**Hand-over after the visit: servo motor for vertical machine axes**

The customer builds complete vertical axes for one large maker of packaging machines. That maker reopens prices every year, so ours must survive the same talks. This is a middle-priced product: cost counts, but a dropped load costs more. They need 10,000 AC servo motors a year, each with a holding brake and an absolute encoder.

**Ratings**
- 2 kW at 3,000 rpm: 6.37 N m continuous, 19.1 N m peak; light-load moves up to 6,000 rpm
- Their 380 V three-phase drive gives 6.95 A continuous, 22.2 A peak
- Shaft end carries 686 N sideways and 196 N axially; bearings to last 10,000 h at 3,000 rpm
- With power off, the brake holds 5 N m, with at most 1.5 degrees of free play. Its supply is 24 V, 10 W
- 17-bit position within the turn. Turns are still counted with the machine off, from a battery on the encoder cable

**Fit**
- Flange 100 mm square, pilot 95 h7 and 3 mm high, four 7 mm holes on a 115 mm circle. M6 bolts and washers go in from the motor's side
- Shaft 24 h6, 45 mm out, key 8 x 7 x 32, M8 thread in the end
- Existing cables: six-contact power plug, 1-1/8-18 thread; seven-contact encoder plug, M15 x 1
- Room: 220 mm behind the flange face, 105 mm above the shaft's axis without plugs
- Mass: 7 kg at most, because one fitter lifts it overhead

**Surroundings**
Hosed down daily, so IP67. Air up to 40 °C. Fitters must be able to change the encoder's electronics and unplug the brake for a test with the motor still bolted on.

**Our side**
We are a motor factory with winding, machining, assembly and test. Regular suppliers cover castings, pressings, mouldings, sheet metal, springs, magnets, circuit boards, rubber and surface treatment.

# The design

**What the shaft and the room demand**

I start with the side load, because it sizes the bearings. The 24 mm shaft end must pass through the front bearing, so that bearing has a 25 mm bore: a 6205. The rear one is a 6203. Their centres lie 15.5 and 155.5 mm behind the flange face, and the load acts 45 mm in front of it. The front bearing carries 686 × 200.5/140 = 982 N and the rear one 296 N. With a rating of 14 kN the front bearing lasts (14,000/982)³ = 2,900 million turns, or 16,000 h at 3,000 rpm. The rear one also takes the 196 N of thrust and 130 N of preload. Its equivalent load is about 690 N, which gives about 15,000 h.

The shaft is C45. At the inner end of the keyway a 20 mm circle of steel remains. There 686 N × 36 mm gives 31 MPa of bending, and 19.1 N m gives 12 MPa of torsion. Even tripled for the notch, they combine to 112 MPa, and C45 endures some 250 MPa of reversed bending. Strength is not the problem; length is.

**Torque from a 90 mm stator**

In a 100 mm frame with 5 mm of wall at the flats, the stator can be 90 mm across. I choose a 54 mm bore and a 64 mm stack. Rated torque then asks 6.37/(2π × 0.027² × 0.064) = 21.7 kPa of shear in the gap, which a surface-magnet rotor can give. A 45 mm bore at the same shear needs a 92 mm stack, and the motor would reach 222 mm behind the flange. A 60 mm bore takes 3 mm from slots that are only 10.8 mm deep.

Twelve teeth face ten poles. A one-piece stator ring would leave slot mouths of about 1.9 mm, too tight for a needle that lays 1.1 mm wire. So I split the ring into twelve teeth, wind each in the open and weld the ring shut. Each tooth is 128 stamped sheets of 0.5 mm electrical steel, interlocked in the die. It takes 36 turns of 1.0 mm copper between PPS end caps and aramid liners. At 6.95 A the wire carries 8.8 A/mm², so I pot the winding to bring its heat to the iron.

The stator is shrunk into the housing with at least 0.09 mm of interference. Aluminium outgrows steel by about 0.0009 mm per kelvin on 90 mm, so the grip is gone near 120 °C. A retaining compound and a 4 mm spring pin back it up.

The rotor has two stamped packs, with ten bonded NdFeB magnets on each. One pack is turned over, which sets its magnets 3 degrees on and reduces cogging. At 6,000 rpm a 9 g magnet pulls outward with 87 N. Ten of them put 138 N of hoop tension in 32 × 0.3 mm of glass-fibre wrap, or 14 MPa. The gap outside the wrap is 0.6 mm.

**Where the brake goes**

In front of the stator, the 71 mm friction disc would have to be in the housing before the 54 mm stator bore closed over it, and the rotor's spline would then have to find it blind. Behind the stator, brake, rear shield and rear bearing form one bench-built unit, and the spline meshes in view.

Six springs give 327 N on a lining ring of 60 to 71 mm. With two faces, a mean radius of 32.75 mm and a friction of 0.35, that holds 7.5 N m; at 0.30 it holds 6.4 N m. A coil in a turned steel pot pulls the armature back across 0.2 mm. Three ground sleeves, 9.0 mm long, set that gap: armature 4.8, disc 4.0, air 0.2. Spline play (0.16 mm at 14.5 mm radius) and notch play (0.15 mm at 39 mm) add up to 0.85 degrees. The hub is sintered, because its sixteen teeth then come from the press.

**Locating the rotor from the rear**

Shoulders and circlips hold the rear bearing both ways. The front bearing slides in its seat under a wave washer. Located in front, the encoder's magnet would shift about 0.12 mm against its sensor as housing and shaft warm by 80 K.

I choose a magnet on the shaft's end and an angle chip over an optical disc, since brake dust and oil mist do not blind it. A brass holder keeps the magnet 5 mm off the steel shaft, and a steel screen stands between brake and chip. Two low-power latches on the board are to count turns from the battery.

**Castings that keep water out**

Flange, front bearing seat and stator bore are in one A380 die casting. A tube with a separate front flange would add a sealed joint that also carries the side load. Cast iron loses on mass: my sum has 1.4 kg of aluminium castings, which would be 3.7 kg in iron and make the motor 8.5 kg. At 10,000 a year the dies are justified. They ask for draft, ribs instead of thick walls, and stock on every turned seat, 0.5 mm on most. Grooves in the four corners, 51.2 mm from the axis, let an M6 washer lie flat and a straight key reach its bolt.

Shield and encoder cap seal with O-rings on the shield's two spigots. Four FKM gaskets seal the connector base, the blank cover and both receptacles. Metal stops set each gasket from 2.0 to 1.5 mm, so the screws cannot crush it. The shaft has an FKM lip seal, which would wear a groove into plain C45; the land under it is therefore induction-hardened to 55 HRC before it is ground.

**Wires and connectors**

The power receptacle's solder cups hang 6 mm below its flange, and the housing wall is 5 mm, so the receptacle stands on a cast base. Spare wire coils up inside, enough to lift the receptacle 25 mm for soldering. A ring-shaped board joins all 24 coil ends. Three phase leads and two brake leads pass through a rubber-lined window into the base. The earth lead has its own screw, with serrated washers that bite through the paint. The brake's leads meet at a small plug under the blank cover. Seven thin wires run from the encoder receptacle to a plug on the board.

**Order of assembly**

1. Wind the teeth, close and weld the ring, solder the board, test, pot.
2. Build the rotor and balance it.
3. Build brake and bearing into the shield, then press the shield onto the rotor.
4. Shrink the stator into the housing, pin it and lead the wires out.
5. Lower rotor and shield in on a guide, since the magnets pull hard.
6. Fit connectors, encoder, cap, cover, shaft seal, key and label.

For service, four M3 screws free the encoder cap and four M2 screws the blank cover, with the motor in place.

**Check against the brief**

- Torque: to be tested in air of 40 °C. I estimate 6.7 N m at 6.95 A hot and 19.6 N m at 22.2 A, a margin of only 5 and 3%. How hot the winding gets at 6.95 A has still to be worked out. There is no temperature sensor in the winding, so the drive must guard it.
- 6,000 rpm: to be tested. I estimate a back EMF of 63.5 V per 1,000 rpm, so 381 V at top speed. The drive must weaken the field; I have to ask the customer whether theirs can.
- Shaft load and bearing life: met by calculation, at 15,000 h for the worse bearing, against 10,000 h. Grease life when hot is to be tested.
- Brake torque: met by calculation, 6.4 N m at low friction and 5.8 with springs a tenth weak, against 5. Play: met at nominal sizes, 0.85 of 1.5 degrees; tolerances and wear must keep within the other 0.16 mm at the spline. Supply: met, 8.5 of 10 W.
- Brake release: to be tested. Hot and at 21.6 V the pull should fall to the springs' force at a gap near 0.3 mm. That leaves almost 0.1 mm for tolerance and wear, with no adjustment. This stays open. The brake holds and does not stop the axis in normal use. A power cut does make it stop the axis, though, and once worn past that gap it drags, burns its lining and can drop the load. It needs a way to reset the gap, such as shims at the sleeves. Since wear would still go unseen between resets, two settings of the drive must be a condition of use as well, and the customer has yet to agree to them. Once a shift, with the axis at its lower end, the drive loads the closed brake with 5 N m and blocks the axis if the shaft turns more than 1.5 degrees. It also stops the axis when steady upward travel with the same load takes 0.5 A, or 0.5 N m, more than it did with the brake new. At 3,000 rpm that drag already puts 157 W into the lining; whether the lining bears it is to be tested. Both settings are to be tried on the customer's drive before release.
- Encoder: 17 bits, or 131,072 positions, and turn counting on the battery are to be tested; the board's chips are not drawn here.
- IP67: to be tested, and with a hose as well, since IP67 covers immersion and not jets. The seal's lip runs at 7.9 m/s at top speed. The housing is only 1.5 mm thick at the flats round the shield's seat, so the spigot must not be forced.
- Flange, shaft, bolts and cable threads: met as drawn, with the pilot at 94.98 mm, the shaft end at 23.99 mm and the washers 0.3 mm clear of the grooves' floor. The h7 and h6 limits must still go into the tolerance list, and the contact layout must be compared with the existing plugs.
- Length: met, 119 + 44 + 31 = 194 mm of 220. Height: met, 50 + 19.6 + 1.5 + 22.2 = 93.3 mm of 105.
- Mass: met by estimate. I first reckoned 5.5 kg; the sum of the pieces is 6.2 kg, of 7 allowed.
- Service with the motor bolted on: met for the brake's plug, and by calculation for the encoder. With its joint right behind the brake's drum, the encoder cap would need 34 mm of straight travel to clear the board's plug, and the room behind leaves 26 mm. A neck on the shield therefore carries the joint 10 mm further to the rear, which cuts the travel to 24 mm: 194 + 24 = 218 mm. The board's screws have 36 mm behind them, so they take an angled screwdriver. The spigot there surrounds the encoder's base. It is 61 mm across outside and 55.5 mm inside, which leaves 0.5 mm all round the base. A new board also needs its zero set again.
- Cost: not costed. Suppliers must quote for pieces and dies before release.

design.py (build123d, millimetres) builds the pieces and their assembly, and ends with product, the parts list, where each made piece names the folder of its shop programs. Its other words: bodies: what moves as one, the first standing still; joins: how the copies of a body hold; joints: a tree, each at 0 in the pose drawn; after: joints that move first; stops: copies that meet at the end of a range; springs: their two ends; cables: drawn only; order: each copy with the way it comes from, and how far; show: about six seconds of the product at work; stands: false if it is held, hung or bolted down; mounted: what a wall, door or bench holds; part_of: the larger machine; yearly: how many are made in a year; spec: the ratings, loads, sizes and flows of such a product; drives: what moves each axis; tools: tool points with their payload; tolerances: datums, sizes and fits that matter, by piece. Part 1 of 3:

FILE: design.py
"""AC servo motor, 2 kW, 100 mm flange, with holding brake and 17-bit absolute encoder.

Pieces are drawn with Z along the shaft, pointing to the rear, and Y up. Names that end in _Z are
stations behind the flange face; names that end in _Y are heights above the axis.
"""

from functools import cache
from math import cos, radians, sin, tan

from build123d import *


# ---------------------------------------------------------------- shop sizes
PITCH = {2: 0.4, 2.5: 0.45, 3: 0.5, 4: 0.7, 8: 1.25}
TAP_DRILL = {2: 1.6, 2.5: 2.05, 3: 2.5, 4: 3.3, 8: 6.8}
CLEAR = {2: 2.4, 2.5: 2.9, 3: 3.4, 4: 4.5}
DRILL_POINT = 140
STOCK = 0.5  # left on die castings for turning
GASKET_FREE, GASKET = 2.0, 1.5  # as cut and as clamped
GASKET_ROOM = 0.2  # between a gasket's edge and the metal that stops its joint
CORD, GLAND_DEPTH, GLAND_W = 1.5, 1.15, 2.0  # the O-rings on shield and cap, and their grooves

# ---------------------------------------------------------------- housing
FRAME, FLANGE_T, FLANGE_CORNER_D, FLANGE_BLEND = 100, 10, 130, 5
PILOT_D, PILOT_H, PILOT_IN_R = 94.98, 3, 43.5  # IEC 60072 spigot 95 h7
BOLT_CIRCLE, BOLT_HOLE = 115, 7
HOUSING_L = 119
SHIELD_Z = HOUSING_L
FLAT_HALF, FLAT_BEVEL, EDGE_BLEND = 29, 34, 0.8  # the four flats, and the angle of their edges
GROOVE_R, GROOVE_HALF, GROOVE_FLARE = 51.2, 6.8, 46.5  # corner grooves; an ISO 7089 M6 washer lies in them
FLANGE_POCKET_R, FLANGE_POCKET_DEPTH, FLANGE_RIM, BOLT_BOSS_D = 49.4, 4, 4.5, 11
FRONT_WALL_Z, FRONT_BOSS_R, FRONT_BOSS_Z, FRONT_RIBS, FRONT_RIB_T, FRONT_RIB_Z = 4.5, 30, 21.5, 4, 3.6, 17
SEAL_D, SEAL_W, SEAL_LIP_D, WASHER_Z = 37, 5, 32, 6.5
FRONT_BEARING, FRONT_BEARING_Z = (25, 52, 15, 33.6), 8  # 6205: bore, outside, width, inner ring
SHIELD_SEAT_D, SHIELD_SEAT_L, SPIGOT_L = 97, 6, 5.5  # the spigot ends clear of the seat's floor
RIDGE_CORE_R, RIDGE_CORE_W, RIDGE_CORE_DRAFT = 48.2, 7.5, 0.5  # eight grooves core the ridges out, behind those in the stator's back
TIE_R, TIE_ANGLES, TIE_HOLE = 53.2, (60, 150, 240, 330), (4, 11, 13)  # tapped holes are (size, thread, drilled depth)
LEAD_WINDOW, LEAD_WINDOW_Z, WINDOW_BUSH = (15, 9), 105.5, (0.8, 4.7)  # the bush's wall and height
EARTH_Z, PIN_Z, PIN_D, PIN_L, PIN_SUNK = 97, 86, 4, 6, 0.3  # ISO 8752 spring pin that clocks the stator
LABEL, LABEL_Z, LABEL_CUT = (35.5, 20.5, 0.2), 60.3, 3

# ---------------------------------------------------------------- stator
SLOTS, STATOR_D, BORE_D, STATOR_SHRINK = 12, 90, 54, 0.09  # in a bore of M7: tight to 120 C, and bonded as well
LAMINATION_T, STACK_L, STACK_Z = 0.5, 64, 30.5
LAMINATIONS = round(STACK_L / LAMINATION_T)
STACK_END_Z = STACK_Z + STACK_L
HALF_SLOT = 180 / SLOTS
TOOTH_HALF, YOKE_X, TIP_X, TIP_SLOPE, TIP_BACK, TIP_HALF = 3.8, 39.5, 28.7, 60, 2.9, 6.1
SLOT_CORNER, PEG_X, PEG_HOLE, PEG_L, PIN_GROOVE = 0.8, 41.3, 2, 3, (PIN_D, 1.6)
VEE_AT, VEE, VEE_PLAY = 42.65, (1.8, 1, 0.8), 0.02  # tongue and groove in the joint faces: width at root and tip, and height
WELD_RELIEF = (1.6, 0.6)  # radius and depth; the seam's bead stays under the stator's back
INTERLOCK, INTERLOCK_X = (2, 0.25, 0.02), (31, 37)  # half-sheared pegs that stack the sheets in the die: diameter, height, interference
INTERLOCK_ROLL = 0.03  # the punch rolls the edge over, which leads each peg into its pit
LINER_T, LINER_OUT, LINER_TIP_LEG, LINER_GAP, LINER_FLAP_R = 0.25, 2.5, 3.2, 0.07, 27.8  # it laps the insulators by LINER_OUT, and stops LINER_GAP short of the slot's middle
CROWN_R, INNER_WALL, OUTER_WALL, TONGUE = 1.1, (27.4, 28.2, 7), (YOKE_X, 41.7, 9.5), 1  # walls: from, to, height
CROWN_H = LINER_OUT + CROWN_R
LAP_PLAY = 0.2
TURNS, WIRE_D, COIL_BUILD, TAIL = 36, 1.1, 5.1, (36, 4.7)  # five nested layers of 9, 9, 9, 7 and 2
COIL_X = (TIP_X + 0.15, YOKE_X - LINER_T)
RING_D, RING_BORE, BOARD_T = 87, 57, 1.6
RING_Z = STACK_END_Z + OUTER_WALL[2]
TAIL_HOLE, LEAD_HOLE, LEAD_R, LEAD_ANGLES = 1.4, 1.8, 30.8, (77, 90, 103)
LEAD_D, BRAKE_LEAD_D, SIGNAL_LEAD_D = 2, 0.9, 0.8  # thin-wall PTFE wire
POT_R, POT_FRONT_L, POT_REAR_L = (27.15, 43.4, 44.9), 10, 12.2  # resin: bore, front and rear outside

# ---------------------------------------------------------------- rotor
POLES, SKEW, CORE_BORE, CORE_FLAT = 10, 3, 28, 22.9
MAGNET_W, MAGNET_R, WRAP_T, NIB = 12.6, 26.1, 0.3, (1.8, 0.6)
CORE_SLOTS, CORE_SLOT_R, CORE_SLOT_W, CORE_SLOT_ARC = 5, 17.8, 2.6, 40
CORE_KEY, CORE_KEYWAY, CORE_LOCK_R = (3.95, 12.9), (4, 12.7), 19  # the sheets' tab and its slot in the shaft: width and radius
END_PLATE_D, END_PLATE_T, END_PLATE_HOLE = 51, 2, 3
SHAFT_D, SHAFT_OUT, SHAFT_STEP_Z, RELIEF = 23.99, 45, -6.9, (1.6, 0.3)  # IEC 60072 shaft end 24 h6
KEY, KEY_CHAMFER, KEYWAY_L, KEYWAY_DEPTH, KEY_HOLE_AT, KEY_ANGLE = (8, 7, 32), 0.4, 36, 4, 8.5, -12  # DIN 6885 key 8 x 7
COLLAR_D, NECK_D, JOURNAL_FIT = 31, 25, 0.006  # bearing seats k5
SHAFT_END_HOLE, STUB_HOLE = (8, 16, 20), (3, 7.5, 9)

# ---------------------------------------------------------------- rear shield, from its joint face
PLATE_T, SHIELD_L, BARREL_R, BARREL_DRAFT = 6.5, 34, 48.5, 1
FLUTE_R, FLUTE_BLEND, FLUTE_ANGLES = 6, 1.5, (30, 60, 120, 150, 210, 240, 300, 330)
SHIELD_IN_R, SHIELD_WALL, PAD_FACE, PAD_W, REGISTER_H = 43.4, 30.5, 29, 6, 4
CAP_STEP_R, CAP_STEP_H = 38, 4  # the cap's seat, raised inside its skirt so that the screws' holes stay blind
SHIELD_NECK_L = 10  # carries the cap's joint to the rear, so that the cap clears the encoder within the room behind the motor
CAP_FACE = SHIELD_L + SHIELD_NECK_L
CAP_SEAT = CAP_FACE + CAP_STEP_H
BOSS_POCKET, BOSS_POCKET_DEPTH, BOSS_FOOT_R = (24.2, 4.2, 16.5), 14, 28.5  # radius, width and half the arc
CAP_PILOT_D, CAP_PILOT_L, CAP_PILOT_IN_R, BOSS_END = 61, 6, 27.75, 47.5  # the cap's spigot surrounds the encoder's base
CAP_PILOT_END = CAP_SEAT + CAP_PILOT_L
REAR_BEARING, REAR_SEAT, REAR_LIP_D = (17, 40, 12, 24.4), 30.5, 35  # 6203
BORE_CLIP, SHAFT_CLIP = (42.5, 1.75, 1.85), (16.2, 1.0, 1.1)  # DIN 472 and 471: groove, thickness, width
BOSS_CIRCLE_R, BRAKE_SCREW_ANGLES, MOUNT_SCREW_ANGLES, MOUNT_HOLE = 24, (90, 210, 330), (30, 150, 270), (2.5, 6, 7.5)
CORNER_ANGLES = (45, 135, 225, 315)
CAP_SCREW_R, CAP_SCREW_HOLE = 35, (3, 5.6, 6.5)
COVER, COVER_Z, COVER_SEAT_Y, COVER_SCREWS, COVER_HOLE, COVER_BLEND = (25, 25), 138.3, 53, (19, 19), (2, 5.8, 6.8), 0.9
COVER_RIM_H, COVER_H, COVER_BEVEL, COVER_NOTCH = 5, 8.1, (3.5, 1.4), 4
POCKET_D, COVER_GASKET_D = 16, 22  # the pocket holds the brake's plug
CHANNEL_W, CHANNEL_Y, CHANNEL_L, CHANNEL_DRAFT = 6.5, 44.6, 19, 0.5  # takes the brake's leads past the armature
LEAD_SLEEVE = (3.4, 2, 15, 0.4)  # width, height, length, wall
REAR_BEARING_Z = SHIELD_Z + REAR_SEAT
CAP_Z = SHIELD_Z + CAP_FACE

# ---------------------------------------------------------------- brake
BRAKE_D, BRAKE_BORE, BRAKE_L, AIR_GAP = 84, 31, 25, 0.2
COIL_GROOVE, BRAKE_LEAD_HOLE = (26.5, 36, 21), (5, 15)  # radii and depth; diameter and depth behind the pole face
LEAD_GROOVE_D = 4  # half-round, in the outer pole: the coil's leads lie in it while the coil goes in
BOBBIN_WALL, BOBBIN_L, BOBBIN_DRAFT, LEAD_BUSH_L = 1, 20.2, 0.12, 6
ARMATURE_T, ARMATURE_BORE, NOTCH_PLAY, DISC_T, FIXED_PLATE_T, FIXED_PLATE_BORE = 4.8, 32.5, 0.15, 4, 2.8, 46
DISC_D, LINING_BORE, DISC_WEB = 71, 60, 3.2
SPRINGS, SPRING_R, SPRING_POCKET = 6, 20.5, (6.5, 17.8)
SPRING_D, SPRING_WIRE, SPRING_COILS, SPRING_FREE = 6, 1.1, 10, 22.3  # 327 N in all: 7.5 N m on the two linings
SLEEVE_R, SLEEVE_ANGLES, SLEEVE_D, SLEEVE_BORE, SLEEVE_HOLE, BRAKE_BACK_HOLE = 39, (30, 150, 270), 6, 3.2, (3, 6.2, 7.5), (3, 7.5, 9)
SPLINES, SPLINE_R, SPLINE_W, SPLINE_PLAY = 16, (13.5, 15.5), (3.0, 2.0), (0.15, 0.08)  # root and tip; play at the tips and on each flank
HUB_BORE, HUB_L, HUB_Z, HUB_FIT, HUB_LEAD_IN = 22, 10, 111, 0.04, 1
BRAKE_SOCKET, BRAKE_PLUG, BRAKE_PLUG_Y = (6, 5.5, 4), (4, 4.3, 2.8), 54  # long, wide, high
POLE_Z = SHIELD_Z + PAD_FACE - BRAKE_L
ARMATURE_Z = POLE_Z - AIR_GAP - ARMATURE_T
DISC_Z = ARMATURE_Z - DISC_T
SLEEVE_L = POLE_Z - DISC_Z
SPRING_L = SPRING_POCKET[1] + AIR_GAP

# ---------------------------------------------------------------- encoder
STUB_D, STUB_Z, STUB_L = 10, 164.5, 6
HOLDER_D, HOLDER_L, HOLDER_BORE_L, HOLDER_WEB, HOLDER_RECESS_D = 14, 13.2, 5.7, 1.5, 6
HOLDER_Z = STUB_Z + STUB_L - HOLDER_BORE_L  # it seats on the shaft's end
TARGET_D, TARGET_T = 10, 2.5
MOUNT_D, MOUNT_T, MOUNT_PILOT_L, MOUNT_BORE, MOUNT_H = 54.5, 3, 2.5, 25, 13.8
BOARD_HOLE_ANGLES, BOARD_TURN = (0, 120, 240), 180  # its socket lies opposite the receptacle, so the lead is long enough to lift the cap
POST_R, POST_D, POST_ANGLES, POST_HOLE = 20, 5.6, [a + BOARD_TURN for a in BOARD_HOLE_ANGLES], (2.5, 7.3, 8.3)
SCREEN_D, SCREEN_BORE, SCREEN_T = 33, 16, 1
ENCODER_BOARD_D, BOARD_HOLE = 47, 2.7
SOCKET, SOCKET_Y, CONTACT_PITCH = (12, 4.1, 4.3), 18.5, 1.25  # JST GH, 7 poles: wide, deep, high
MOUNT_Z = SHIELD_Z + BOSS_END
BOARD_Z = MOUNT_Z + MOUNT_H

# ---------------------------------------------------------------- encoder cap and the two connectors
COLLAR_R, COLLAR_L, CUP_R, CAP_L = 39.2, 12.5, (31, 29.5), 31
CAP_WALL, TOWER_BORE, TOWER_GASKET_D = 2.5, 14, 19
COLLAR_POCKET = (34.7, 4, 34)  # radius, width and half the arc
TOWER, TOWER_Y, TOWER_SCREWS, TOWER_HOLE = 22.5, 46.6, 17, (2.5, 7.3, 8.3)
TOWER_Z = CAP_Z + CAP_L - TOWER / 2 - 0.3
SIGNAL_FLANGE_T, SIGNAL_THREAD, SIGNAL_H, SIGNAL_REAR = 1.6, (15, 1), 8.6, 8  # M15 x 1
POWER_Z, BASE, BASE_H, BASE_DRAFT, BASE_CORNER = 95.5, 36, 19.6, 3, 4
BASE_ROOM, BASE_FLOOR, BASE_BOSS_R, BASE_SLOT, BASE_SCREWS = 28.6, 4, 4.2, (12.6, 26.4), (20, 10.4)
BASE_RIM, BASE_PAD_D, BASE_OPENING = 1.2, 5.4, (27, 27.2, 9)  # the opening is the gasket's
STOP_R = 2.2  # pads under the power receptacle, as high as its clamped gasket, reach this far inside its screws
POWER_FLANGE, POWER_FLANGE_T, POWER_SCREWS, POWER_HOLE = 33.6, 3.2, 27, (2.5, 5.8, 7)
POWER_THREAD, POWER_H, POWER_REAR = (28.58, 1.41), 22.2, 6  # thread 1-1/8-18 UNEF and screw square of MIL-DTL-5015 shell 18
POWER_PIN_R, SIGNAL_PIN_R = 5.7, 3  # the power pins keep the creepage of MIL-DTL-5015 service A
BASE_Y = FRAME / 2
POWER_Y = BASE_Y + BASE_H + GASKET
LOCK_WASHER, TOOTH_WASHER, LUG_T, LUG_L = (5.6, 3.1, 1), (8, 4.3, 0.5), 0.8, 8  # washers as flattened: outside, bore, thickness
LUG_Y = FRAME / 2 + TOOTH_WASHER[2]

UP = (Align.CENTER, Align.CENTER, Align.MIN)
CUT = Mode.SUBTRACT


# ================================================================ sketching aids
def polar(r, angle):
    return r * cos(radians(angle)), r * sin(radians(angle))


def circle_of(r, angles, z=0):
    return [(*polar(r, a), z) for a in angles]


def corners(w, h):
    return [(x * w / 2, y * h / 2) for x, y in ((1, 1), (-1, 1), (-1, -1), (1, -1))]


def top_plane(y, z):
    """Level at height y, its origin at station z; its own y points to the front."""
    return Plane((0, y, z), x_dir=(1, 0, 0), z_dir=(0, 1, 0))


def outline(points):
    """A face through (x, y) or (x, y, corner radius)."""
    face = Face(Wire.make_polygon([p[:2] for p in points]))
    if face.normal_at().Z < 0:
        face = Face(Wire.make_polygon([p[:2] for p in points[::-1]]))
    for radius in {p[2] for p in points if len(p) == 3}:
        places = [Vector(p[:2]) for p in points if p[2:] == (radius,)]
        face = face.fillet_2d(radius, [v for v in face.vertices() if any((v.center() - p).length < 1e-6 for p in places)])
    return face


def half_section(points):
    """The same through (r, z), to be revolved about Z."""
    return Plane.XZ * outline(points)


def ring_section(r0, r1, z0, z1):
    return half_section([(r0, z0), (r1, z0), (r1, z1), (r0, z1)])


def tapped(size, thread, depth):
    """A blind tapped hole, from z = 0 down."""
    core = TAP_DRILL[size] / 2
    point = core / tan(radians(DRILL_POINT / 2))
    section = [(0, 0), (size / 2, 0), (size / 2, -thread), (core, -thread), (core, -depth), (0, -depth - point)]
    return Solid.revolve(half_section(section), 360, Axis.Z)


def turned_over(z):
    """A place at z from which Z points the other way."""
    return Location((0, 0, z), (180, 0, 0))


def rounded(w, h, radius):
    return outline([(x, y, radius) for x, y in corners(w, h)])


def disc(d):
    return Face(Wire.make_circle(d / 2))


def arc_slots(r, width, half_arc, angles):
    """Curved slots on one circle."""
    with BuildSketch() as slots:
        for a in angles:
            SlotArc(Edge.make_circle(r, start_angle=-half_arc, end_angle=half_arc).rotate(Axis.Z, a), width)
    return slots.faces()


def drafted(face, height, draft, nose=0):
    """A boss, or the steel that forms a pocket: it narrows from z = 0 up, and its end may be rounded."""
    rim = face.outer_wire()
    top = rim.offset_2d(-height * tan(radians(draft)), Kind.INTERSECTION)
    solid = Solid.make_loft([rim, top.moved(Pos(0, 0, height))], ruled=True)
    return solid.fillet(nose, solid.edges().group_by(Axis.Z)[-1]) if nose else solid


def corner_fields(pitches, r):
    """Four squares that reach r inside the screws of a pattern, and out past its corners."""
    return [Pos(p) * rounded(12, 12, r) for p in corners(*(pitch + 2 * (6 - r) for pitch in pitches))]


def recess(face):
    """A gasket's room, from z = 0 up: the screws pull the rim round it down on metal."""
    return drafted(Face(face.outer_wire().offset_2d(GASKET_ROOM)), GASKET, 2)


def gasket(face, *openings):
    with BuildPart() as part:
        with BuildSketch():
            add(face)
            add(openings, mode=CUT)
        extrude(amount=GASKET_FREE)
    return part.part


def interlock():
    """The pit that a half-shear leaves under a sheet, and the peg that it raises on top."""
    d, height, tight = INTERLOCK
    pit, peg = (Solid.make_cone(r, r - INTERLOCK_ROLL, height) for r in (d / 2, (d + tight) / 2))
    return pit, peg.moved(Pos(0, 0, LAMINATION_T))


# ================================================================ housing
@cache
def frame_section():
    """The body's outline: four flats, and four corner grooves that leave room for the mounting bolts and their key."""
    run = 6
    drop = FRAME / 2 - run * tan(radians(FLAT_BEVEL))
    quarter = [(FRAME / 2, FLAT_HALF), (drop, FLAT_HALF + run), (FLAT_HALF + run, drop), (FLAT_HALF, FRAME / 2)]
    reach, flare = polar(20, GROOVE_FLARE)
    groove = outline([(GROOVE_R, GROOVE_HALF), (GROOVE_R, -GROOVE_HALF), (GROOVE_R + reach, -GROOVE_HALF - flare), (GROOVE_R + reach, GROOVE_HALF + flare)])
    with BuildSketch() as section:
        add(outline([(x * c - y * s, x * s + y * c) for c, s in ((1, 0), (0, 1), (-1, 0), (0, -1)) for x, y in quarter]))
        add([groove.rotate(Axis.Z, a) for a in CORNER_ANGLES], mode=CUT)
        fillet(section.vertices(), EDGE_BLEND)
    return section.sketch.face()


def lead_window():
    return Location(top_plane(FRAME / 2, LEAD_WINDOW_Z)) * turned_over(0) * drafted(rounded(*LEAD_WINDOW, 2.5), 8, 3)


def flange_pockets():
    with BuildSketch() as pockets:
        Rectangle(FRAME - 2 * FLANGE_RIM, FRAME - 2 * FLANGE_RIM)
        Circle(BOLT_CIRCLE / 2 + 3, mode=Mode.INTERSECT)
        Circle(FLANGE_POCKET_R, mode=CUT)
        with Locations(*circle_of(BOLT_CIRCLE / 2, CORNER_ANGLES)):
            Circle(BOLT_BOSS_D / 2, mode=CUT)
        fillet(pockets.vertices(), 1.3)
    return pockets.faces()


def ridge_cores():
    """Fins on the die's core, from the rear end down to the front wall's blend."""
    fin = Pos(RIDGE_CORE_R - 4, 0) * rounded(8, RIDGE_CORE_W, 1.8)
    fins = [fin.rotate(Axis.Z, a + side * HALF_SLOT) for a in CORNER_ANGLES for side in (1, -1)]
    return [turned_over(HOUSING_L + STOCK) * drafted(face, HOUSING_L + STOCK - FRONT_WALL_Z - 1.6, RIDGE_CORE_DRAFT) for face in fins]


SHOULDER_Z = HOUSING_L - SHIELD_SEAT_L
HOUSING_CORE = [(STATOR_D / 2 - 1.35, FRONT_WALL_Z), (STATOR_D / 2 - 0.35, SHOULDER_Z + STOCK), (SHIELD_SEAT_D / 2 - STOCK - 0.1, SHOULDER_Z + STOCK, 0.8),
                (SHIELD_SEAT_D / 2 - STOCK, HOUSING_L + STOCK)]  # the bore as cast


@cache
def housing_casting():
    pilot, seat, end = PILOT_D / 2 + STOCK, FRONT_BEARING[1] / 2 - STOCK, HOUSING_L + STOCK
    with BuildPart() as casting:
        extrude(frame_section().moved(Pos(0, 0, FLANGE_T)), end - FLANGE_T)
        with BuildSketch(Plane.XY.offset(-STOCK)) as flange:
            Rectangle(FRAME, FRAME)
            Circle(FLANGE_CORNER_D / 2, mode=Mode.INTERSECT)
            fillet(flange.vertices(), FLANGE_BLEND)
        extrude(amount=FLANGE_T + STOCK)
        revolve(half_section([(0, 0), (pilot + 0.2, 0), (pilot, -PILOT_H - STOCK), (0, -PILOT_H - STOCK)]), Axis.Z)
        # the room that the two die halves leave: recess and seal bore in front, bearing boss and stator bore behind
        revolve(half_section([
            (0, -PILOT_H - STOCK), (PILOT_IN_R + 0.4, -PILOT_H - STOCK), (PILOT_IN_R, 0, 1), (SEAL_D / 2 - STOCK, 0),
            (SEAL_D / 2 - STOCK - 0.2, SEAL_W - STOCK, 0.8), (SEAL_LIP_D / 2 - STOCK, SEAL_W - STOCK), (SEAL_LIP_D / 2 - STOCK - 0.1, WASHER_Z + STOCK),
            (seat - 0.55, WASHER_Z + STOCK, 0.8), (seat + 0.15, FRONT_BOSS_Z), (FRONT_BOSS_R - 0.4, FRONT_BOSS_Z, 1), (FRONT_BOSS_R + 0.4, FRONT_WALL_Z, 1.5),
            (*HOUSING_CORE[0], 1), *HOUSING_CORE[1:], (0, end)]), Axis.Z, mode=CUT)
        add(ridge_cores(), mode=CUT)
        rib = outline([(FRONT_BOSS_R - 1, -FRONT_RIB_T / 2), (STATOR_D / 2 + 1, -FRONT_RIB_T / 2), (STATOR_D / 2 + 1, FRONT_RIB_T / 2), (FRONT_BOSS_R - 1, FRONT_RIB_T / 2)])
        with Locations((0, 0, FRONT_WALL_Z - 1)), PolarLocations(0, FRONT_RIBS):
            add(drafted(rib, FRONT_RIB_Z - FRONT_WALL_Z + 1, 2.5))
        with Locations((0, 0, -STOCK)):
            add([drafted(pocket, FLANGE_POCKET_DEPTH + STOCK, 5, 0.6) for pocket in flange_pockets()], mode=CUT)
        with Locations(*circle_of(BOLT_CIRCLE / 2, CORNER_ANGLES, -STOCK)):
            Cone(BOLT_HOLE / 2 - 0.3, BOLT_HOLE / 2 - 0.8, FLANGE_T + STOCK, align=UP, mode=CUT)
        add(lead_window(), mode=CUT)
    return casting.part


# Turned contours as (r, z), in the order in which the tool follows them.
HOUSING_PILOT = [(PILOT_D / 2 - 0.5, -PILOT_H), (PILOT_D / 2, -PILOT_H + 0.5), (PILOT_D / 2, 0), (FLANGE_CORNER_D / 2 + 1, 0)]
HOUSING_SEAL_SEAT = [(SEAL_D / 2 + 0.4, 0), (SEAL_D / 2, 0.8), (SEAL_D / 2, SEAL_W), (SEAL_LIP_D / 2, SEAL_W), (SEAL_LIP_D / 2, WASHER_Z + 1)]
FRONT_SEAT_R = FRONT_BEARING[1] / 2 + 0.01  # H6: the outer ring slides
HOUSING_BEARING_SEAT = [(FRONT_SEAT_R + 0.5, FRONT_BOSS_Z), (FRONT_SEAT_R, FRONT_BOSS_Z - 0.8), (FRONT_SEAT_R, WASHER_Z), (SEAL_LIP_D / 2 - 1, WASHER_Z)]
HOUSING_BORE = [(SHIELD_SEAT_D / 2 + 0.4, HOUSING_L), (SHIELD_SEAT_D / 2, HOUSING_L - 1), (SHIELD_SEAT_D / 2, SHOULDER_Z), (STATOR_D / 2 + 0.4, SHOULDER_Z),
                (STATOR_D / 2, SHOULDER_Z - 1), (STATOR_D / 2, STACK_Z), (STATOR_D / 2 - 2, STACK_Z)]


def bored(contour):
    """What a boring bar takes out along a contour."""
    return half_section([(0, contour[0][1]), *contour, (0, contour[-1][1])])


def make_housing():
    with BuildPart() as housing:
        add(housing_casting())
        revolve(half_section([(0, -PILOT_H), *HOUSING_PILOT, (HOUSING_PILOT[-1][0], -PILOT_H - 1), (0, -PILOT_H - 1)]), Axis.Z, mode=CUT)
        revolve(ring_section(0, FRAME, HOUSING_L, HOUSING_L + 1), Axis.Z, mode=CUT)
        for contour in (HOUSING_SEAL_SEAT, HOUSING_BEARING_SEAT, HOUSING_BORE):
            revolve(bored(contour), Axis.Z, mode=CUT)
        with Locations(*circle_of(BOLT_CIRCLE / 2, CORNER_ANGLES)):
            Cylinder(BOLT_HOLE / 2, FLANGE_T, align=UP, mode=CUT)
        with Locations(*circle_of(TIE_R, TIE_ANGLES, HOUSING_L)):
            add(tapped(*TIE_HOLE), mode=CUT)
        with BuildSketch(top_plane(FRAME / 2, POWER_Z)):  # under the connector base
            with Locations(*corners(*BASE_SCREWS)):
                Circle(3 / 2)
            with Locations((0, POWER_Z - EARTH_Z)):
                Circle(4 / 2)
            with Locations((0, POWER_Z - PIN_Z)):
                Circle(PIN_D / 2)
        extrude(amount=-8, mode=CUT)
    return housing.part


def make_window_bush():
    """Lines the window that the five leads pass; z = 0 on its wide end."""
    (w, l), (wall, height) = LEAD_WINDOW, WINDOW_BUSH
    with BuildPart() as bush:
        add(drafted(rounded(w + 0.2, l + 0.2, 2.6), height, 3))
        add(drafted(rounded(w - 2 * wall, l - 2 * wall, 2.5 - wall), height, 3), mode=CUT)
    return bush.part


def make_spring_pin():
    """Drawn 0.04 into its hole; its slit faces along the stator's groove."""
    r, wall = PIN_D / 2 + 0.02, 0.8
    with BuildPart() as pin:
        revolve(half_section([(r - wall, 0), (r - 0.3, 0), (r, 0.3), (r, PIN_L - 0.3), (r - 0.3, PIN_L), (r - wall, PIN_L)]), Axis.Z)
        Box(0.4, PIN_D, PIN_L, align=(Align.CENTER, Align.MIN, Align.MIN), mode=CUT)
    return pin.part


def make_rating_label():
    w, h = LABEL[0] / 2, LABEL[1] / 2
    with BuildPart() as label:
        extrude(outline([(-w, -h, 0.5), (w - LABEL_CUT, -h, 0.5), (w, LABEL_CUT - h, 0.5), (w, h, 0.5), (-w, h, 0.5)]), LABEL[2])
    return label.part


# ================================================================ stator
def vee(play):
    """The tongue, or with play its groove, on a joint face that lies along X."""
    root, tip, height = VEE[0] / 2 + play, VEE[1] / 2 + play, VEE[2] + play
    return outline([(VEE_AT - root, 0), (VEE_AT + root, 0), (VEE_AT + tip, height), (VEE_AT - tip, height)])


def stator_outline():
    """One tooth with its share of the yoke; X is radial."""
    back, slope = (STATOR_D + STATOR_SHRINK) / 2, tan(radians(HALF_SLOT))
    tip_x, tip_y = polar(TIP_BACK, TIP_SLOPE)
    side = [(BORE_D / 2 - 1.5, TIP_HALF - 0.2), (TIP_X - tip_x, TOOTH_HALF + tip_y, 0.3), (TIP_X, TOOTH_HALF, SLOT_CORNER), (YOKE_X, TOOTH_HALF, SLOT_CORNER),
            (YOKE_X, YOKE_X * slope), (back + 1, (back + 1) * slope)]
    with BuildSketch() as sheet:
        add(outline(side + [(x, -y, *r) for x, y, *r in side[::-1]]))
        Circle(back, mode=Mode.INTERSECT)
        Circle(BORE_D / 2, mode=CUT)
        add(vee(0).rotate(Axis.Z, HALF_SLOT))
        add(vee(VEE_PLAY).rotate(Axis.Z, -HALF_SLOT), mode=CUT)
        with Locations(*circle_of(back + WELD_RELIEF[0] - WELD_RELIEF[1], (HALF_SLOT, -HALF_SLOT))):
            Circle(WELD_RELIEF[0], mode=CUT)
        with Locations((back, 0)):
            RectangleRounded(2 * PIN_GROOVE[1], PIN_GROOVE[0], 0.3, mode=CUT)
        with Locations((PEG_X, 0)):
            Circle(PEG_HOLE / 2, mode=CUT)
    return sheet.sketch.face()


def interlocked(face, places):
    pit, peg = interlock()
    with BuildPart() as lamination:
        extrude(face, LAMINATION_T, dir=(0, 0, 1))
        with Locations(*places):
            add(pit, mode=CUT)
            add(peg)
    return lamination.part


STATOR_LOCKS = [(x, 0) for x in INTERLOCK_X]


def make_stator_lamination():
    return interlocked(stator_outline(), STATOR_LOCKS)


def slot_middle(r, short):
    """A point beside the middle of the slot, `short` of it on this tooth's side."""
    return tuple(Vector(r, -short).rotate(Axis.Z, HALF_SLOT))[:2]


def liner_side(depth):
    """The liner's face at `depth` into the slot: along the tip, up the flank, along the yoke, and back down the slot's middle."""
    (dx, dy), radius, yoke, short = polar(1, TIP_SLOPE), round(SLOT_CORNER - depth, 2), YOKE_X - depth, LINER_GAP + depth
    return [(TIP_X - LINER_TIP_LEG * dx + depth * dy, TOOTH_HALF + LINER_TIP_LEG * dy + depth * dx), (TIP_X + depth * tan(radians(TIP_SLOPE / 2)), TOOTH_HALF + depth, radius),
            (yoke, TOOTH_HALF + depth, radius), (yoke, yoke * tan(radians(HALF_SLOT)) - short / cos(radians(HALF_SLOT)), radius), slot_middle(LINER_FLAP_R, short)]


def make_slot_liner():
    """Wraps one side of a coil. Its flap is folded down after winding, and parts the coil from the next phase."""
    with BuildPart() as liner:
        extrude(outline(liner_side(0) + liner_side(LINER_T)[::-1]), STACK_L / 2 + LINER_OUT, both=True)
    return liner.part


@cache
def make_insulator():
    """End cap of a tooth, flush with its flanks, so that the liners run on over it. Its outer wall laps over that of the next segment."""
    (x0, x1, height), slope = OUTER_WALL, tan(radians(HALF_SLOT))
    wing = TOOTH_HALF + (TIP_X - INNER_WALL[1]) * tan(radians(TIP_SLOPE))
    with BuildPart() as insulator:
        with BuildSketch(Plane.YZ.offset(INNER_WALL[1])):
            add(outline([(-TOOTH_HALF, 0), (TOOTH_HALF, 0), (TOOTH_HALF, CROWN_H, CROWN_R), (-TOOTH_HALF, CROWN_H, CROWN_R)]))
        extrude(amount=x0 - INNER_WALL[1] + 0.5)
        side = [(INNER_WALL[0], wing), (INNER_WALL[1], wing), (TIP_X, TOOTH_HALF)]
        add(drafted(outline(side + [(x, -y) for x, y in side[::-1]]), INNER_WALL[2], 0.7))
        with Locations((sum(INTERLOCK_X) / 2, 0)):  # cores the crown out, and clears the last sheet's pegs
            add(drafted(rounded(INTERLOCK_X[1] - INTERLOCK_X[0] + INTERLOCK[0] + 1, 4.4, 1), CROWN_H - 1.8, 2, 0.5), mode=CUT)
        # in the frames of the two joint faces: the rebate at one end of the wall, the tongue at the other
        root, back = x0 / cos(radians(HALF_SLOT)), x1 / cos(radians(HALF_SLOT))
        lap, depth, play = (root + back) / 2, TONGUE + LAP_PLAY, LAP_PLAY / 2
        rebate = [(root + depth * slope, depth), (lap + play, depth), (lap + play, play), (back, play)]
        tongue = [(back, -play), (lap - play, -play), (lap - play, TONGUE), (root, TONGUE), (root, 0)]
        wall = [tuple(Vector(p).rotate(Axis.Z, turn))[:2] for points, turn in ((rebate, -HALF_SLOT), (tongue, HALF_SLOT)) for p in points]
        add(drafted(outline(wall), height, 0.6))
        with Locations((PEG_X, 0)):
            add(drafted(rounded(2.8, 5, 0.5), 1.6, 2))
        with Locations((PEG_X, 0, -PEG_L)):
            Cone(PEG_HOLE / 2 - 0.1, PEG_HOLE / 2 - 0.03, PEG_L, align=UP)
    return insulator.part


def coil_section(x, build):
    """A racetrack round the insulated tooth, the winding `build` thick."""
    with BuildSketch(Plane.YZ.offset(x)) as section:
        RectangleRounded(2 * (TOOTH_HALF + LINER_T + build), STACK_L + 2 * (CROWN_H + build), CROWN_R + build)
    return section.sketch


@cache
def coil_envelope():
    """The winding fills its half of each slot, up to the liner's flap; both ends of the wire stand up to the rear."""
    slope, lost = tan(radians(HALF_SLOT)), TOOTH_HALF + LINER_T + (LINER_GAP + LINER_T) / cos(radians(HALF_SLOT))
    builds = [(COIL_X[0], COIL_X[0] * slope - lost), ((COIL_BUILD + lost) / slope, COIL_BUILD), (COIL_X[1], COIL_BUILD)]
    with BuildPart() as envelope:
        loft([coil_section(x, build) for x, build in builds], ruled=True)
        with Locations((TAIL[0], TAIL[1], STACK_L / 2 + CROWN_H), (TAIL[0], -TAIL[1], STACK_L / 2 + CROWN_H)):
            Cylinder(WIRE_D / 2, OUTER_WALL[2] + BOARD_T + 0.5 - CROWN_H, align=UP)
    return envelope.part


def make_coil():
    (x0, x1), ease = COIL_X, 0.35  # the first and last turn are round, and clear the liner's folds
    with BuildPart() as coil:
        add(coil_envelope())
        loft([coil_section(x0, ease), coil_section(x0 + ease, 0), coil_section(x1 - ease, 0), coil_section(x1, ease)], ruled=True, mode=CUT)
    return coil.part


TOOTH_ANGLES = [90 + 360 / SLOTS * k for k in range(SLOTS)]
TAILS = [[(Rot(0, 0, a) * Pos(TAIL[0], side * TAIL[1])).position for side in (-1, 1)] for a in TOOTH_ANGLES]  # start and finish of each coil


def make_connection_ring():
    with BuildPart() as ring:
        with BuildSketch():
            Circle(RING_D / 2)
            Circle(RING_BORE / 2, mode=CUT)
            with Locations(*[end for ends in TAILS for end in ends]):
                Circle(TAIL_HOLE / 2, mode=CUT)
            with Locations(*circle_of(LEAD_R, LEAD_ANGLES)):
                Circle(LEAD_HOLE / 2, mode=CUT)
        extrude(amount=BOARD_T)
    return ring.part


def potting(section, winding, *others):
    """Resin round a winding head; z = 0 on the stack."""
    # It is poured under vacuum through the whole winding, but drawn only beyond the liners and on the yoke
    with BuildPart() as resin:
        revolve(half_section(section), Axis.Z)
        with BuildSketch():
            RegularPolygon(YOKE_X + 0.1, SLOTS, major_radius=False, rotation=HALF_SLOT)
        extrude(amount=LINER_OUT + 0.1, mode=CUT)
        with PolarLocations(0, SLOTS):
            add([make_insulator(), winding], mode=CUT)
        for other in others:
            add(other, mode=CUT)
    return resin.part.solids().sort_by(SortBy.VOLUME)[-1]


def make_front_potting():
    """Stepped to clear the bearing boss."""
    step = STACK_Z - FRONT_BOSS_Z - 1
    return potting([(POT_R[0], 0), (POT_R[1], 0), (POT_R[1], POT_FRONT_L, 1), (FRONT_BOSS_R + 3, POT_FRONT_L), (FRONT_BOSS_R + 1, step), (POT_R[0], step)],
                   Pos(0, 0, -STACK_L / 2) * Rot(180, 0, 0) * coil_envelope())


def make_rear_potting():
    """It takes in the connection ring and the joints of the three phase leads, which leave it leaning toward the window."""
    top = OUTER_WALL[2] + BOARD_T
    ring = Solid.revolve(ring_section(RING_BORE / 2, RING_D / 2, OUTER_WALL[2], top), 360, Axis.Z)
    leads = [Solid.make_cylinder(LEAD_D / 2 + 0.05, 5, Plane((x, y - 0.7, top - 0.7), z_dir=(0, 1, 1))) for x, y, _ in circle_of(LEAD_R, LEAD_ANGLES)]
    return potting([(POT_R[0], 0), (POT_R[2], 0), (POT_R[2], POT_REAR_L, 1), (POT_R[0], POT_REAR_L, 1)], Pos(0, 0, -STACK_L / 2) * coil_envelope(), ring, leads)


# ================================================================ rotor
FRONT_JOURNAL_R, REAR_JOURNAL_R, HUB_SEAT_R = (FRONT_BEARING[0] + JOURNAL_FIT) / 2, (REAR_BEARING[0] + JOURNAL_FIT) / 2, (HUB_BORE + HUB_FIT) / 2
COLLAR_Z = (FRONT_BEARING_Z + FRONT_BEARING[2], STACK_Z - END_PLATE_T)
SHAFT_CLIP_Z = REAR_BEARING_Z + REAR_BEARING[2] + SHAFT_CLIP[1] + 0.06  # the groove's rear wall
SHAFT_FRONT = [(SHAFT_D / 2 - 1, -SHAFT_OUT), (SHAFT_D / 2, 1 - SHAFT_OUT), (SHAFT_D / 2, SHAFT_STEP_Z), (FRONT_JOURNAL_R, SHAFT_STEP_Z + 1),
               (FRONT_JOURNAL_R, COLLAR_Z[0]), (COLLAR_D / 2 - 0.3, COLLAR_Z[0]), (COLLAR_D / 2, COLLAR_Z[0] + 0.3), (COLLAR_D / 2, COLLAR_Z[1])]
SHAFT_REAR = [(STUB_D / 2 - 0.51, STUB_Z + STUB_L), (STUB_D / 2 - 0.01, STUB_Z + STUB_L - 0.5), (STUB_D / 2 - 0.01, STUB_Z), (REAR_JOURNAL_R - 0.4, STUB_Z),
              (REAR_JOURNAL_R, STUB_Z - 0.6), (REAR_JOURNAL_R, REAR_BEARING_Z), (HUB_SEAT_R - 0.3, REAR_BEARING_Z), (HUB_SEAT_R - 0.3, HUB_Z + HUB_L + 1),
              (HUB_SEAT_R, HUB_Z + HUB_L), (HUB_SEAT_R, HUB_Z), (NECK_D / 2, HUB_Z), (NECK_D / 2, STACK_END_Z + END_PLATE_T + 3),
              (CORE_BORE / 2, STACK_END_Z + END_PLATE_T + 0.5), (CORE_BORE / 2, COLLAR_Z[1]), (COLLAR_D / 2, COLLAR_Z[1])]
# Grooves as (root radius, from, to): the run-outs of the ground seats, and the circlip's.
SHAFT_FRONT_GROOVES = [(SHAFT_D / 2 - RELIEF[1], SHAFT_STEP_Z - RELIEF[0], SHAFT_STEP_Z), (FRONT_JOURNAL_R - RELIEF[1], COLLAR_Z[0] - RELIEF[0], COLLAR_Z[0])]
SHAFT_REAR_GROOVES = [(SHAFT_CLIP[0] / 2, SHAFT_CLIP_Z - SHAFT_CLIP[2], SHAFT_CLIP_Z), (REAR_JOURNAL_R - RELIEF[1], REAR_BEARING_Z, REAR_BEARING_Z + RELIEF[0]),
                      (HUB_SEAT_R - RELIEF[1], HUB_Z, HUB_Z + RELIEF[0])]
KEYWAY_Y, KEYWAY_W = SHAFT_D / 2 - KEYWAY_DEPTH, KEY[0] - 0.03  # P9
CORE_KEYWAY_Z = STACK_Z + 0.1  # the middle of its round end
CENTRE_R = {8: 4.4, 3: 2.2}  # mouths of the 60 degree centres


def make_shaft():
    """z = 0 in the plane of the flange face. The core's seat is knurled."""
    with BuildPart() as shaft:
        revolve(half_section([(0, -SHAFT_OUT), *SHAFT_FRONT, *SHAFT_REAR[-2::-1], (0, STUB_Z + STUB_L)]), Axis.Z)
        for root, z0, z1 in SHAFT_FRONT_GROOVES + SHAFT_REAR_GROOVES:
            revolve(ring_section(root, COLLAR_D, z0, z1), Axis.Z, mode=CUT)
        with BuildSketch(top_plane(KEYWAY_Y, -SHAFT_OUT)):
            SlotOverall(2 * KEYWAY_L, KEYWAY_W, rotation=90)
        extrude(amount=KEY[1], mode=CUT)
        with BuildSketch(top_plane(CORE_KEYWAY[1], HUB_Z)):  # open to the rear, where the neck lies under its floor
            SlotCenterToCenter(2 * (HUB_Z - CORE_KEYWAY_Z), CORE_KEYWAY[0], rotation=90)
        extrude(amount=CORE_BORE / 2 - CORE_KEYWAY[1], mode=CUT)
        for end, hole in ((turned_over(-SHAFT_OUT), SHAFT_END_HOLE), (Pos(0, 0, STUB_Z + STUB_L), STUB_HOLE)):
            mouth = CENTRE_R[hole[0]]
            with Locations(end):
                add(tapped(*hole), mode=CUT)
                Cone(0, mouth, mouth / tan(radians(30)), align=(Align.CENTER, Align.CENTER, Align.MAX), mode=CUT)
    return shaft.part


def make_key():
    """Length along X, from its front end; an M3 screw jacks it out."""
    with BuildPart() as key:
        Box(KEY[2], KEY[0], KEY[1], align=(Align.MIN, Align.CENTER, Align.MIN))
        chamfer(key.edges().group_by(Axis.Z)[-1], KEY_CHAMFER)
        with Locations((KEY_HOLE_AT, 0, KEY[1])):
            Hole(3 / 2)
    return key.part


CORE_SLOT_ANGLES = [360 / CORE_SLOTS * k + 180 / POLES for k in range(CORE_SLOTS)]
ROTOR_LOCKS = circle_of(CORE_LOCK_R, [a + 180 / CORE_SLOTS for a in CORE_SLOT_ANGLES])


def rotor_outline():
    """Ten flats for the magnets, a nib between each two, and slots that take inertia out.
    The tab stands half the skew off the line of symmetry, so a pack that is turned over makes the other row."""
    corner = CORE_FLAT / cos(radians(180 / POLES))
    with BuildSketch() as sheet:
        RegularPolygon(corner, POLES, rotation=180 / POLES)
        with PolarLocations(corner, POLES, start_angle=180 / POLES):
            RectangleRounded(2 * NIB[1], NIB[0], 0.3)
        Circle(CORE_BORE / 2 - 0.015, mode=CUT)
        with PolarLocations(CORE_KEY[1] + 1, 1, start_angle=90 + SKEW / 2):
            RectangleRounded(2, CORE_KEY[0], 0.3)
        add(arc_slots(CORE_SLOT_R, CORE_SLOT_W, CORE_SLOT_ARC / 2, CORE_SLOT_ANGLES), mode=CUT)
    return sheet.sketch.face()


def make_rotor_lamination():
    return interlocked(rotor_outline(), ROTOR_LOCKS)


def make_magnet():
    with BuildPart() as magnet:
        with BuildSketch():
            Circle(MAGNET_R)
            with Locations((CORE_FLAT, 0)):
                Rectangle(MAGNET_R, MAGNET_W, align=(Align.MIN, Align.CENTER), mode=Mode.INTERSECT)
        extrude(amount=STACK_L / 2)
    return magnet.part


def washer(outside, bore, length):
    with BuildPart() as part:
        with BuildSketch():
            Circle(outside / 2)
            Circle(bore / 2, mode=CUT)
        extrude(amount=length)
    return part.part


def make_magnet_wrap():
    return washer(2 * (MAGNET_R + WRAP_T), 2 * MAGNET_R, STACK_L)


def make_rotor_end_plate():
    """Its holes clear the pegs of the pack's last sheet."""
    with BuildPart() as plate:
        add(washer(END_PLATE_D, CORE_BORE + 0.15, END_PLATE_T))
        with Locations(*ROTOR_LOCKS):
            Cylinder(END_PLATE_HOLE / 2, END_PLATE_T, align=UP, mode=CUT)
    return plate.part


def make_inner_ring(bore, outside, width, shoulder):
    with BuildPart() as ring:
        revolve(half_section([(bore / 2, 0, 0.6), (shoulder / 2, 0), (shoulder / 2, width), (bore / 2, width, 0.6)]), Axis.Z)
        with Locations((0, 0, width / 2)):
            Torus((bore + outside) / 4, 0.15 * (outside - bore) + 0.02, mode=CUT)
    return ring.part


def make_outer_ring(bore, outside, width, shoulder):
    # with both seals, and the row of balls drawn as one ring
    seal, rim = shoulder / 2 + 0.25, (outside + bore - shoulder) / 2
    with BuildPart() as ring:
        revolve(half_section([(seal, 0.6), (rim, 0.6), (rim, 0), (outside / 2, 0, 0.6), (outside / 2, width, 0.6), (rim, width), (rim, width - 0.6), (seal, width - 0.6)]), Axis.Z)
        with Locations((0, 0, width / 2)):
            Torus((bore + outside) / 4, 0.15 * (outside - bore))
    return ring.part


def make_wave_washer():
    # four waves, 2.7 high when free, drawn 0.3 higher than the gap that it presses in
    thickness, rise = 0.5, FRONT_BEARING_Z - WASHER_Z + 0.3 - 0.5
    sections = [ring_section(21.8, 25.5, z, z + thickness).rotate(Axis.Z, a) for a in range(0, 91, 9) for z in [rise * (1 - cos(radians(4 * a))) / 2]]
    with BuildPart() as spring:
        with PolarLocations(0, 4):
            add(Solid.make_loft([s.outer_wire() for s in sections], ruled=True))
    return spring.part


def make_shaft_seal():
    """The lip faces outward, and is drawn 0.15 into the shaft."""
    lip, case = FRONT_BEARING[0] / 2 - 0.15, SEAL_D / 2 + 0.1
    with BuildPart() as seal:
        revolve(half_section([(case, 0), (case, SEAL_W - 0.5), (case - 0.4, SEAL_W), (lip + 0.5, SEAL_W), (lip + 0.9, SEAL_W - 1.5), (lip, 1.3), (lip + 0.8, 0.5),
                              (lip + 2.4, 0.5), (lip + 2.4, SEAL_W - 1.4), (case - 1.5, SEAL_W - 1.4), (case - 1.5, 0)]), Axis.Z)
    return seal.part


def make_circlip(groove, thickness, width, lug):
    """Seated on the groove's diameter; width is negative in a bore."""
    r = groove / 2
    with BuildPart() as clip:
        with BuildSketch():
            Circle(max(r, r + width))
            Circle(min(r, r + width), mode=CUT)
            eye = r + (lug / 2 + 0.6) * (1 if width > 0 else -1.5)
            eyes = circle_of(eye, (256, 284))
            with Locations(*eyes):
                Circle(lug / 2)
                Circle(lug / 5, mode=CUT)
            with Locations((0, -r)):
                Rectangle(1.2 if width > 0 else 4, r, mode=CUT)
        extrude(amount=thickness)
    return clip.part


def make_o_ring(root):
    with BuildPart() as ring:
        Torus(root / 2 + GLAND_DEPTH / 2, CORD / 2)
    return ring.part


# ================================================================ rear shield
SPIGOT_R, CAP_PILOT_R, REAR_SEAT_R = SHIELD_SEAT_D / 2 - 0.02, CAP_PILOT_D / 2 - 0.03, REAR_BEARING[1] / 2
SHIELD_SPIGOT = [(SPIGOT_R - 0.4, -SPIGOT_L), (SPIGOT_R, 0.8 - SPIGOT_L), (SPIGOT_R, 0), (FRAME * 0.6, 0)]
SHIELD_REGISTER = [(BRAKE_D / 2 + 0.55, PAD_FACE - REGISTER_H), (BRAKE_D / 2 + 0.05, PAD_FACE - REGISTER_H + 0.8), (BRAKE_D / 2 + 0.05, PAD_FACE), (REAR_LIP_D / 2 - 1, PAD_FACE)]
SHIELD_CAP_SEAT = [(CAP_PILOT_R - 0.4, CAP_SEAT + CAP_PILOT_L), (CAP_PILOT_R, CAP_SEAT + CAP_PILOT_L - 0.8), (CAP_PILOT_R, CAP_SEAT), (CAP_STEP_R - 0.3, CAP_SEAT),
                   (CAP_STEP_R, CAP_SEAT - 0.3), (CAP_STEP_R, CAP_FACE), (COLLAR_R + 1, CAP_FACE)]
SHIELD_BEARING_SEAT = [(REAR_SEAT_R + 0.5, BOSS_END), (REAR_SEAT_R, BOSS_END - 0.6), (REAR_SEAT_R, REAR_SEAT), (REAR_LIP_D / 2, REAR_SEAT), (REAR_LIP_D / 2, PAD_FACE - 1)]
CAP_GLAND = (CAP_PILOT_D / 2 - GLAND_DEPTH, CAP_SEAT + 2, CAP_SEAT + 2 + GLAND_W)
SPIGOT_GLAND = (SHIELD_SEAT_D / 2 - GLAND_DEPTH, -1.7 - GLAND_W, -1.7)
BORE_CLIP_END = REAR_SEAT + REAR_BEARING[2] + BORE_CLIP[1] + 0.06
BORE_CLIP_GROOVE = (BORE_CLIP[0] / 2, BORE_CLIP_END - BORE_CLIP[2], BORE_CLIP_END)
COVER_AT = COVER_Z - SHIELD_Z
SHIELD_CORE = [(SHIELD_IN_R, -SPIGOT_L - STOCK), (SHIELD_IN_R - 0.6, SHIELD_WALL)]  # the brake's room as cast
TROUGH_Z = SHIELD_WALL + SHIELD_NECK_L + CAP_STEP_H  # its floor under the cap's seat


def lead_pocket():
    return Location(top_plane(COVER_SEAT_Y, COVER_AT)) * turned_over(0) * drafted(disc(POCKET_D), COVER_SEAT_Y - SHIELD_IN_R + 2.2, 3)


def lead_channel():
    return Pos(0, CHANNEL_Y - 2, -SPIGOT_L - STOCK) * drafted(rounded(CHANNEL_W, 4, 0.8), CHANNEL_L, CHANNEL_DRAFT)

def shield_barrel():
    """The drum round the brake, with its flutes and the boss under the blank cover; its front end is buried in the plate."""
    taper = tan(radians(BARREL_DRAFT))
    with BuildPart() as barrel:
        Cone(BARREL_R + PLATE_T * taper, BARREL_R - (SHIELD_L - PLATE_T) * taper, SHIELD_L, align=UP)
        with Locations(*circle_of(TIE_R, FLUTE_ANGLES)):
            Cone(FLUTE_R - PLATE_T * taper, FLUTE_R + (SHIELD_L - PLATE_T) * taper, SHIELD_L, align=UP, mode=CUT)
        fillet([e for e in barrel.edges() if e.bounding_box().size.Z > SHIELD_L / 2 and e.geom_type != GeomType.LINE], FLUTE_BLEND)
        fillet(barrel.edges().group_by(Axis.Z)[-1], 1)
        with Locations(top_plane(SHIELD_IN_R, COVER_AT)):
            add(drafted(rounded(COVER[0] + 0.5, COVER[1] + 0.5, 2), COVER_SEAT_Y - SHIELD_IN_R, 1.5))
        fillet([e for e in barrel.edges(Select.LAST) if e.bounding_box().max.Y < BARREL_R + 0.5], COVER_BLEND)
    return barrel.part


@cache
def shield_casting():
    spigot, pilot, seat, pad, step = SPIGOT_R + STOCK, CAP_PILOT_R + STOCK, REAR_SEAT_R - STOCK, PAD_FACE - STOCK, CAP_STEP_R + STOCK
    with BuildPart() as casting:
        extrude(frame_section().moved(Pos(0, 0, -STOCK)), PLATE_T + STOCK)
        draft(casting.faces().filter_by(Axis.Z, reverse=True), Plane.XY.offset(-STOCK), BARREL_DRAFT)
        add(shield_barrel())
        revolve(half_section([(0, SHIELD_L), (COLLAR_R + 0.9, SHIELD_L), (COLLAR_R + 0.4, CAP_FACE + STOCK), (step + 0.1, CAP_FACE + STOCK), (step - 0.1, CAP_SEAT + STOCK),
                              (pilot + 0.1, CAP_SEAT + STOCK), (pilot - 0.1, CAP_PILOT_END + STOCK), (CAP_PILOT_IN_R - STOCK + 0.1, CAP_PILOT_END + STOCK),
                              (CAP_PILOT_IN_R - STOCK - 0.1, BOSS_END + STOCK), (0, BOSS_END + STOCK)]), Axis.Z)
        revolve(half_section([(0, 0), (spigot + 0.1, 0), (spigot - 0.1, -SPIGOT_L - STOCK), (0, -SPIGOT_L - STOCK)]), Axis.Z)
        with Locations(top_plane(SHIELD_IN_R, PLATE_T + 1)):  # ties the cover's boss to the plate
            add(drafted(outline(corners(COVER[0] - 1.5, 5)), FRAME / 2 - SHIELD_IN_R - 0.5, 1.5))
        # the brake's room, with the bearing boss and four ribs that seat and centre the brake
        with BuildPart(mode=Mode.PRIVATE) as room:
            revolve(half_section([(0, -SPIGOT_L - STOCK), SHIELD_CORE[0], (*SHIELD_CORE[1], 1.5), (CAP_SCREW_R + 0.3, SHIELD_WALL, 1), (CAP_SCREW_R, TROUGH_Z, 1),
                                  (BOSS_FOOT_R + 0.3, TROUGH_Z, 1), (BOSS_FOOT_R, pad), (REAR_LIP_D / 2 - STOCK, pad), (REAR_LIP_D / 2 - STOCK - 0.1, REAR_SEAT + STOCK), (seat - 0.3, REAR_SEAT + STOCK, 0.8),
                                  (seat + 0.1, BOSS_END + STOCK), (0, BOSS_END + STOCK)]), Axis.Z)
            for start, width, top in ((BOSS_FOOT_R - 1, PAD_W, pad), (BRAKE_D / 2 - STOCK - 0.4, PAD_W - 1, PAD_FACE - REGISTER_H)):
                rib = outline([(start, -width / 2), (SHIELD_IN_R + 2, -width / 2), (SHIELD_IN_R + 2, width / 2), (start, width / 2)])
                with Locations(turned_over(TROUGH_Z + 0.5)), PolarLocations(0, 4, start_angle=CORNER_ANGLES[0]):
                    add(drafted(rib, TROUGH_Z + 0.5 - top, 1.5), mode=CUT)
        add([room.part, lead_channel()], mode=CUT)
        with Locations((0, 0, pad)):
            add([drafted(slot, BOSS_POCKET_DEPTH, 3, 0.8) for slot in arc_slots(*BOSS_POCKET, range(0, 360, 60))], mode=CUT)
        add(lead_pocket(), mode=CUT)
    return casting.part


def make_rear_shield():
    """Rear bearing shield and brake housing in one; z = 0 on the housing's end."""
    with BuildPart() as shield:
        add(shield_casting())
        revolve(half_section([(0, -SPIGOT_L), *SHIELD_SPIGOT, (SHIELD_SPIGOT[-1][0], -SPIGOT_L - 1), (0, -SPIGOT_L - 1)]), Axis.Z, mode=CUT)
        revolve(half_section([(0, BOSS_END), (CAP_PILOT_IN_R, BOSS_END), (CAP_PILOT_IN_R, CAP_PILOT_END), *SHIELD_CAP_SEAT,
                              (COLLAR_R + 1, CAP_PILOT_END + 1), (0, CAP_PILOT_END + 1)]), Axis.Z, mode=CUT)
        for contour in (SHIELD_REGISTER, SHIELD_BEARING_SEAT):
            revolve(bored(contour), Axis.Z, mode=CUT)
        for root, z0, z1 in (CAP_GLAND, SPIGOT_GLAND):
            revolve(ring_section(root, root + 2 * GLAND_DEPTH, z0, z1), Axis.Z, mode=CUT)
        revolve(ring_section(0, *BORE_CLIP_GROOVE), Axis.Z, mode=CUT)
        with Locations(*circle_of(TIE_R, TIE_ANGLES)):
            Cylinder(CLEAR[4] / 2, PLATE_T, align=UP, mode=CUT)
        with Locations(*circle_of(BOSS_CIRCLE_R, BRAKE_SCREW_ANGLES, PAD_FACE)):
            Cylinder(CLEAR[3] / 2, BOSS_END - PAD_FACE, align=UP, mode=CUT)
        with Locations(*circle_of(BOSS_CIRCLE_R, MOUNT_SCREW_ANGLES, BOSS_END)):
            add(tapped(*MOUNT_HOLE), mode=CUT)
        with Locations(*circle_of(CAP_SCREW_R, CORNER_ANGLES, CAP_SEAT)):
            add(tapped(*CAP_SCREW_HOLE), mode=CUT)
        with Locations(top_plane(COVER_SEAT_Y, COVER_AT)), Locations(*corners(*COVER_SCREWS)):
            add(tapped(*COVER_HOLE), mode=CUT)
    return shield.part


def make_lead_sleeve():
    w, h, length, wall = LEAD_SLEEVE
    with BuildPart() as sleeve:
        with BuildSketch():
            RectangleRounded(w, h, 0.9)
            RectangleRounded(w - 2 * wall, h - 2 * wall, 0.5, mode=CUT)
        extrude(amount=length)
    return sleeve.part


@cache
def cover_casting():
    """Z is up from its seat, Y along the motor."""
    (w, l), (run, drop) = COVER, COVER_BEVEL
    with BuildPart() as casting:
        add(drafted(rounded(*COVER, 1.8), COVER_H, 1.5))
        with BuildSketch(Plane.XZ):
            for side in (1, -1):
                add(outline([(side * (w / 2 - run), COVER_H), (side * (w / 2 + run), COVER_H - 2 * drop), (side * (w / 2 + run), COVER_H)]))
        extrude(amount=l, both=True, mode=CUT)
        with Locations(turned_over(COVER_H)):
            add([drafted(notch, COVER_H - COVER_RIM_H, 4) for notch in corner_fields(COVER_SCREWS, COVER_NOTCH)], mode=CUT)
        add(recess(disc(COVER_GASKET_D)), mode=CUT)
        revolve(half_section([(0, 0), (POCKET_D / 2, 0), (POCKET_D / 2 - 0.4, COVER_H - 2.2, 1.5), (0, COVER_H - 2.2)]), Axis.Z, mode=CUT)
    return casting.part
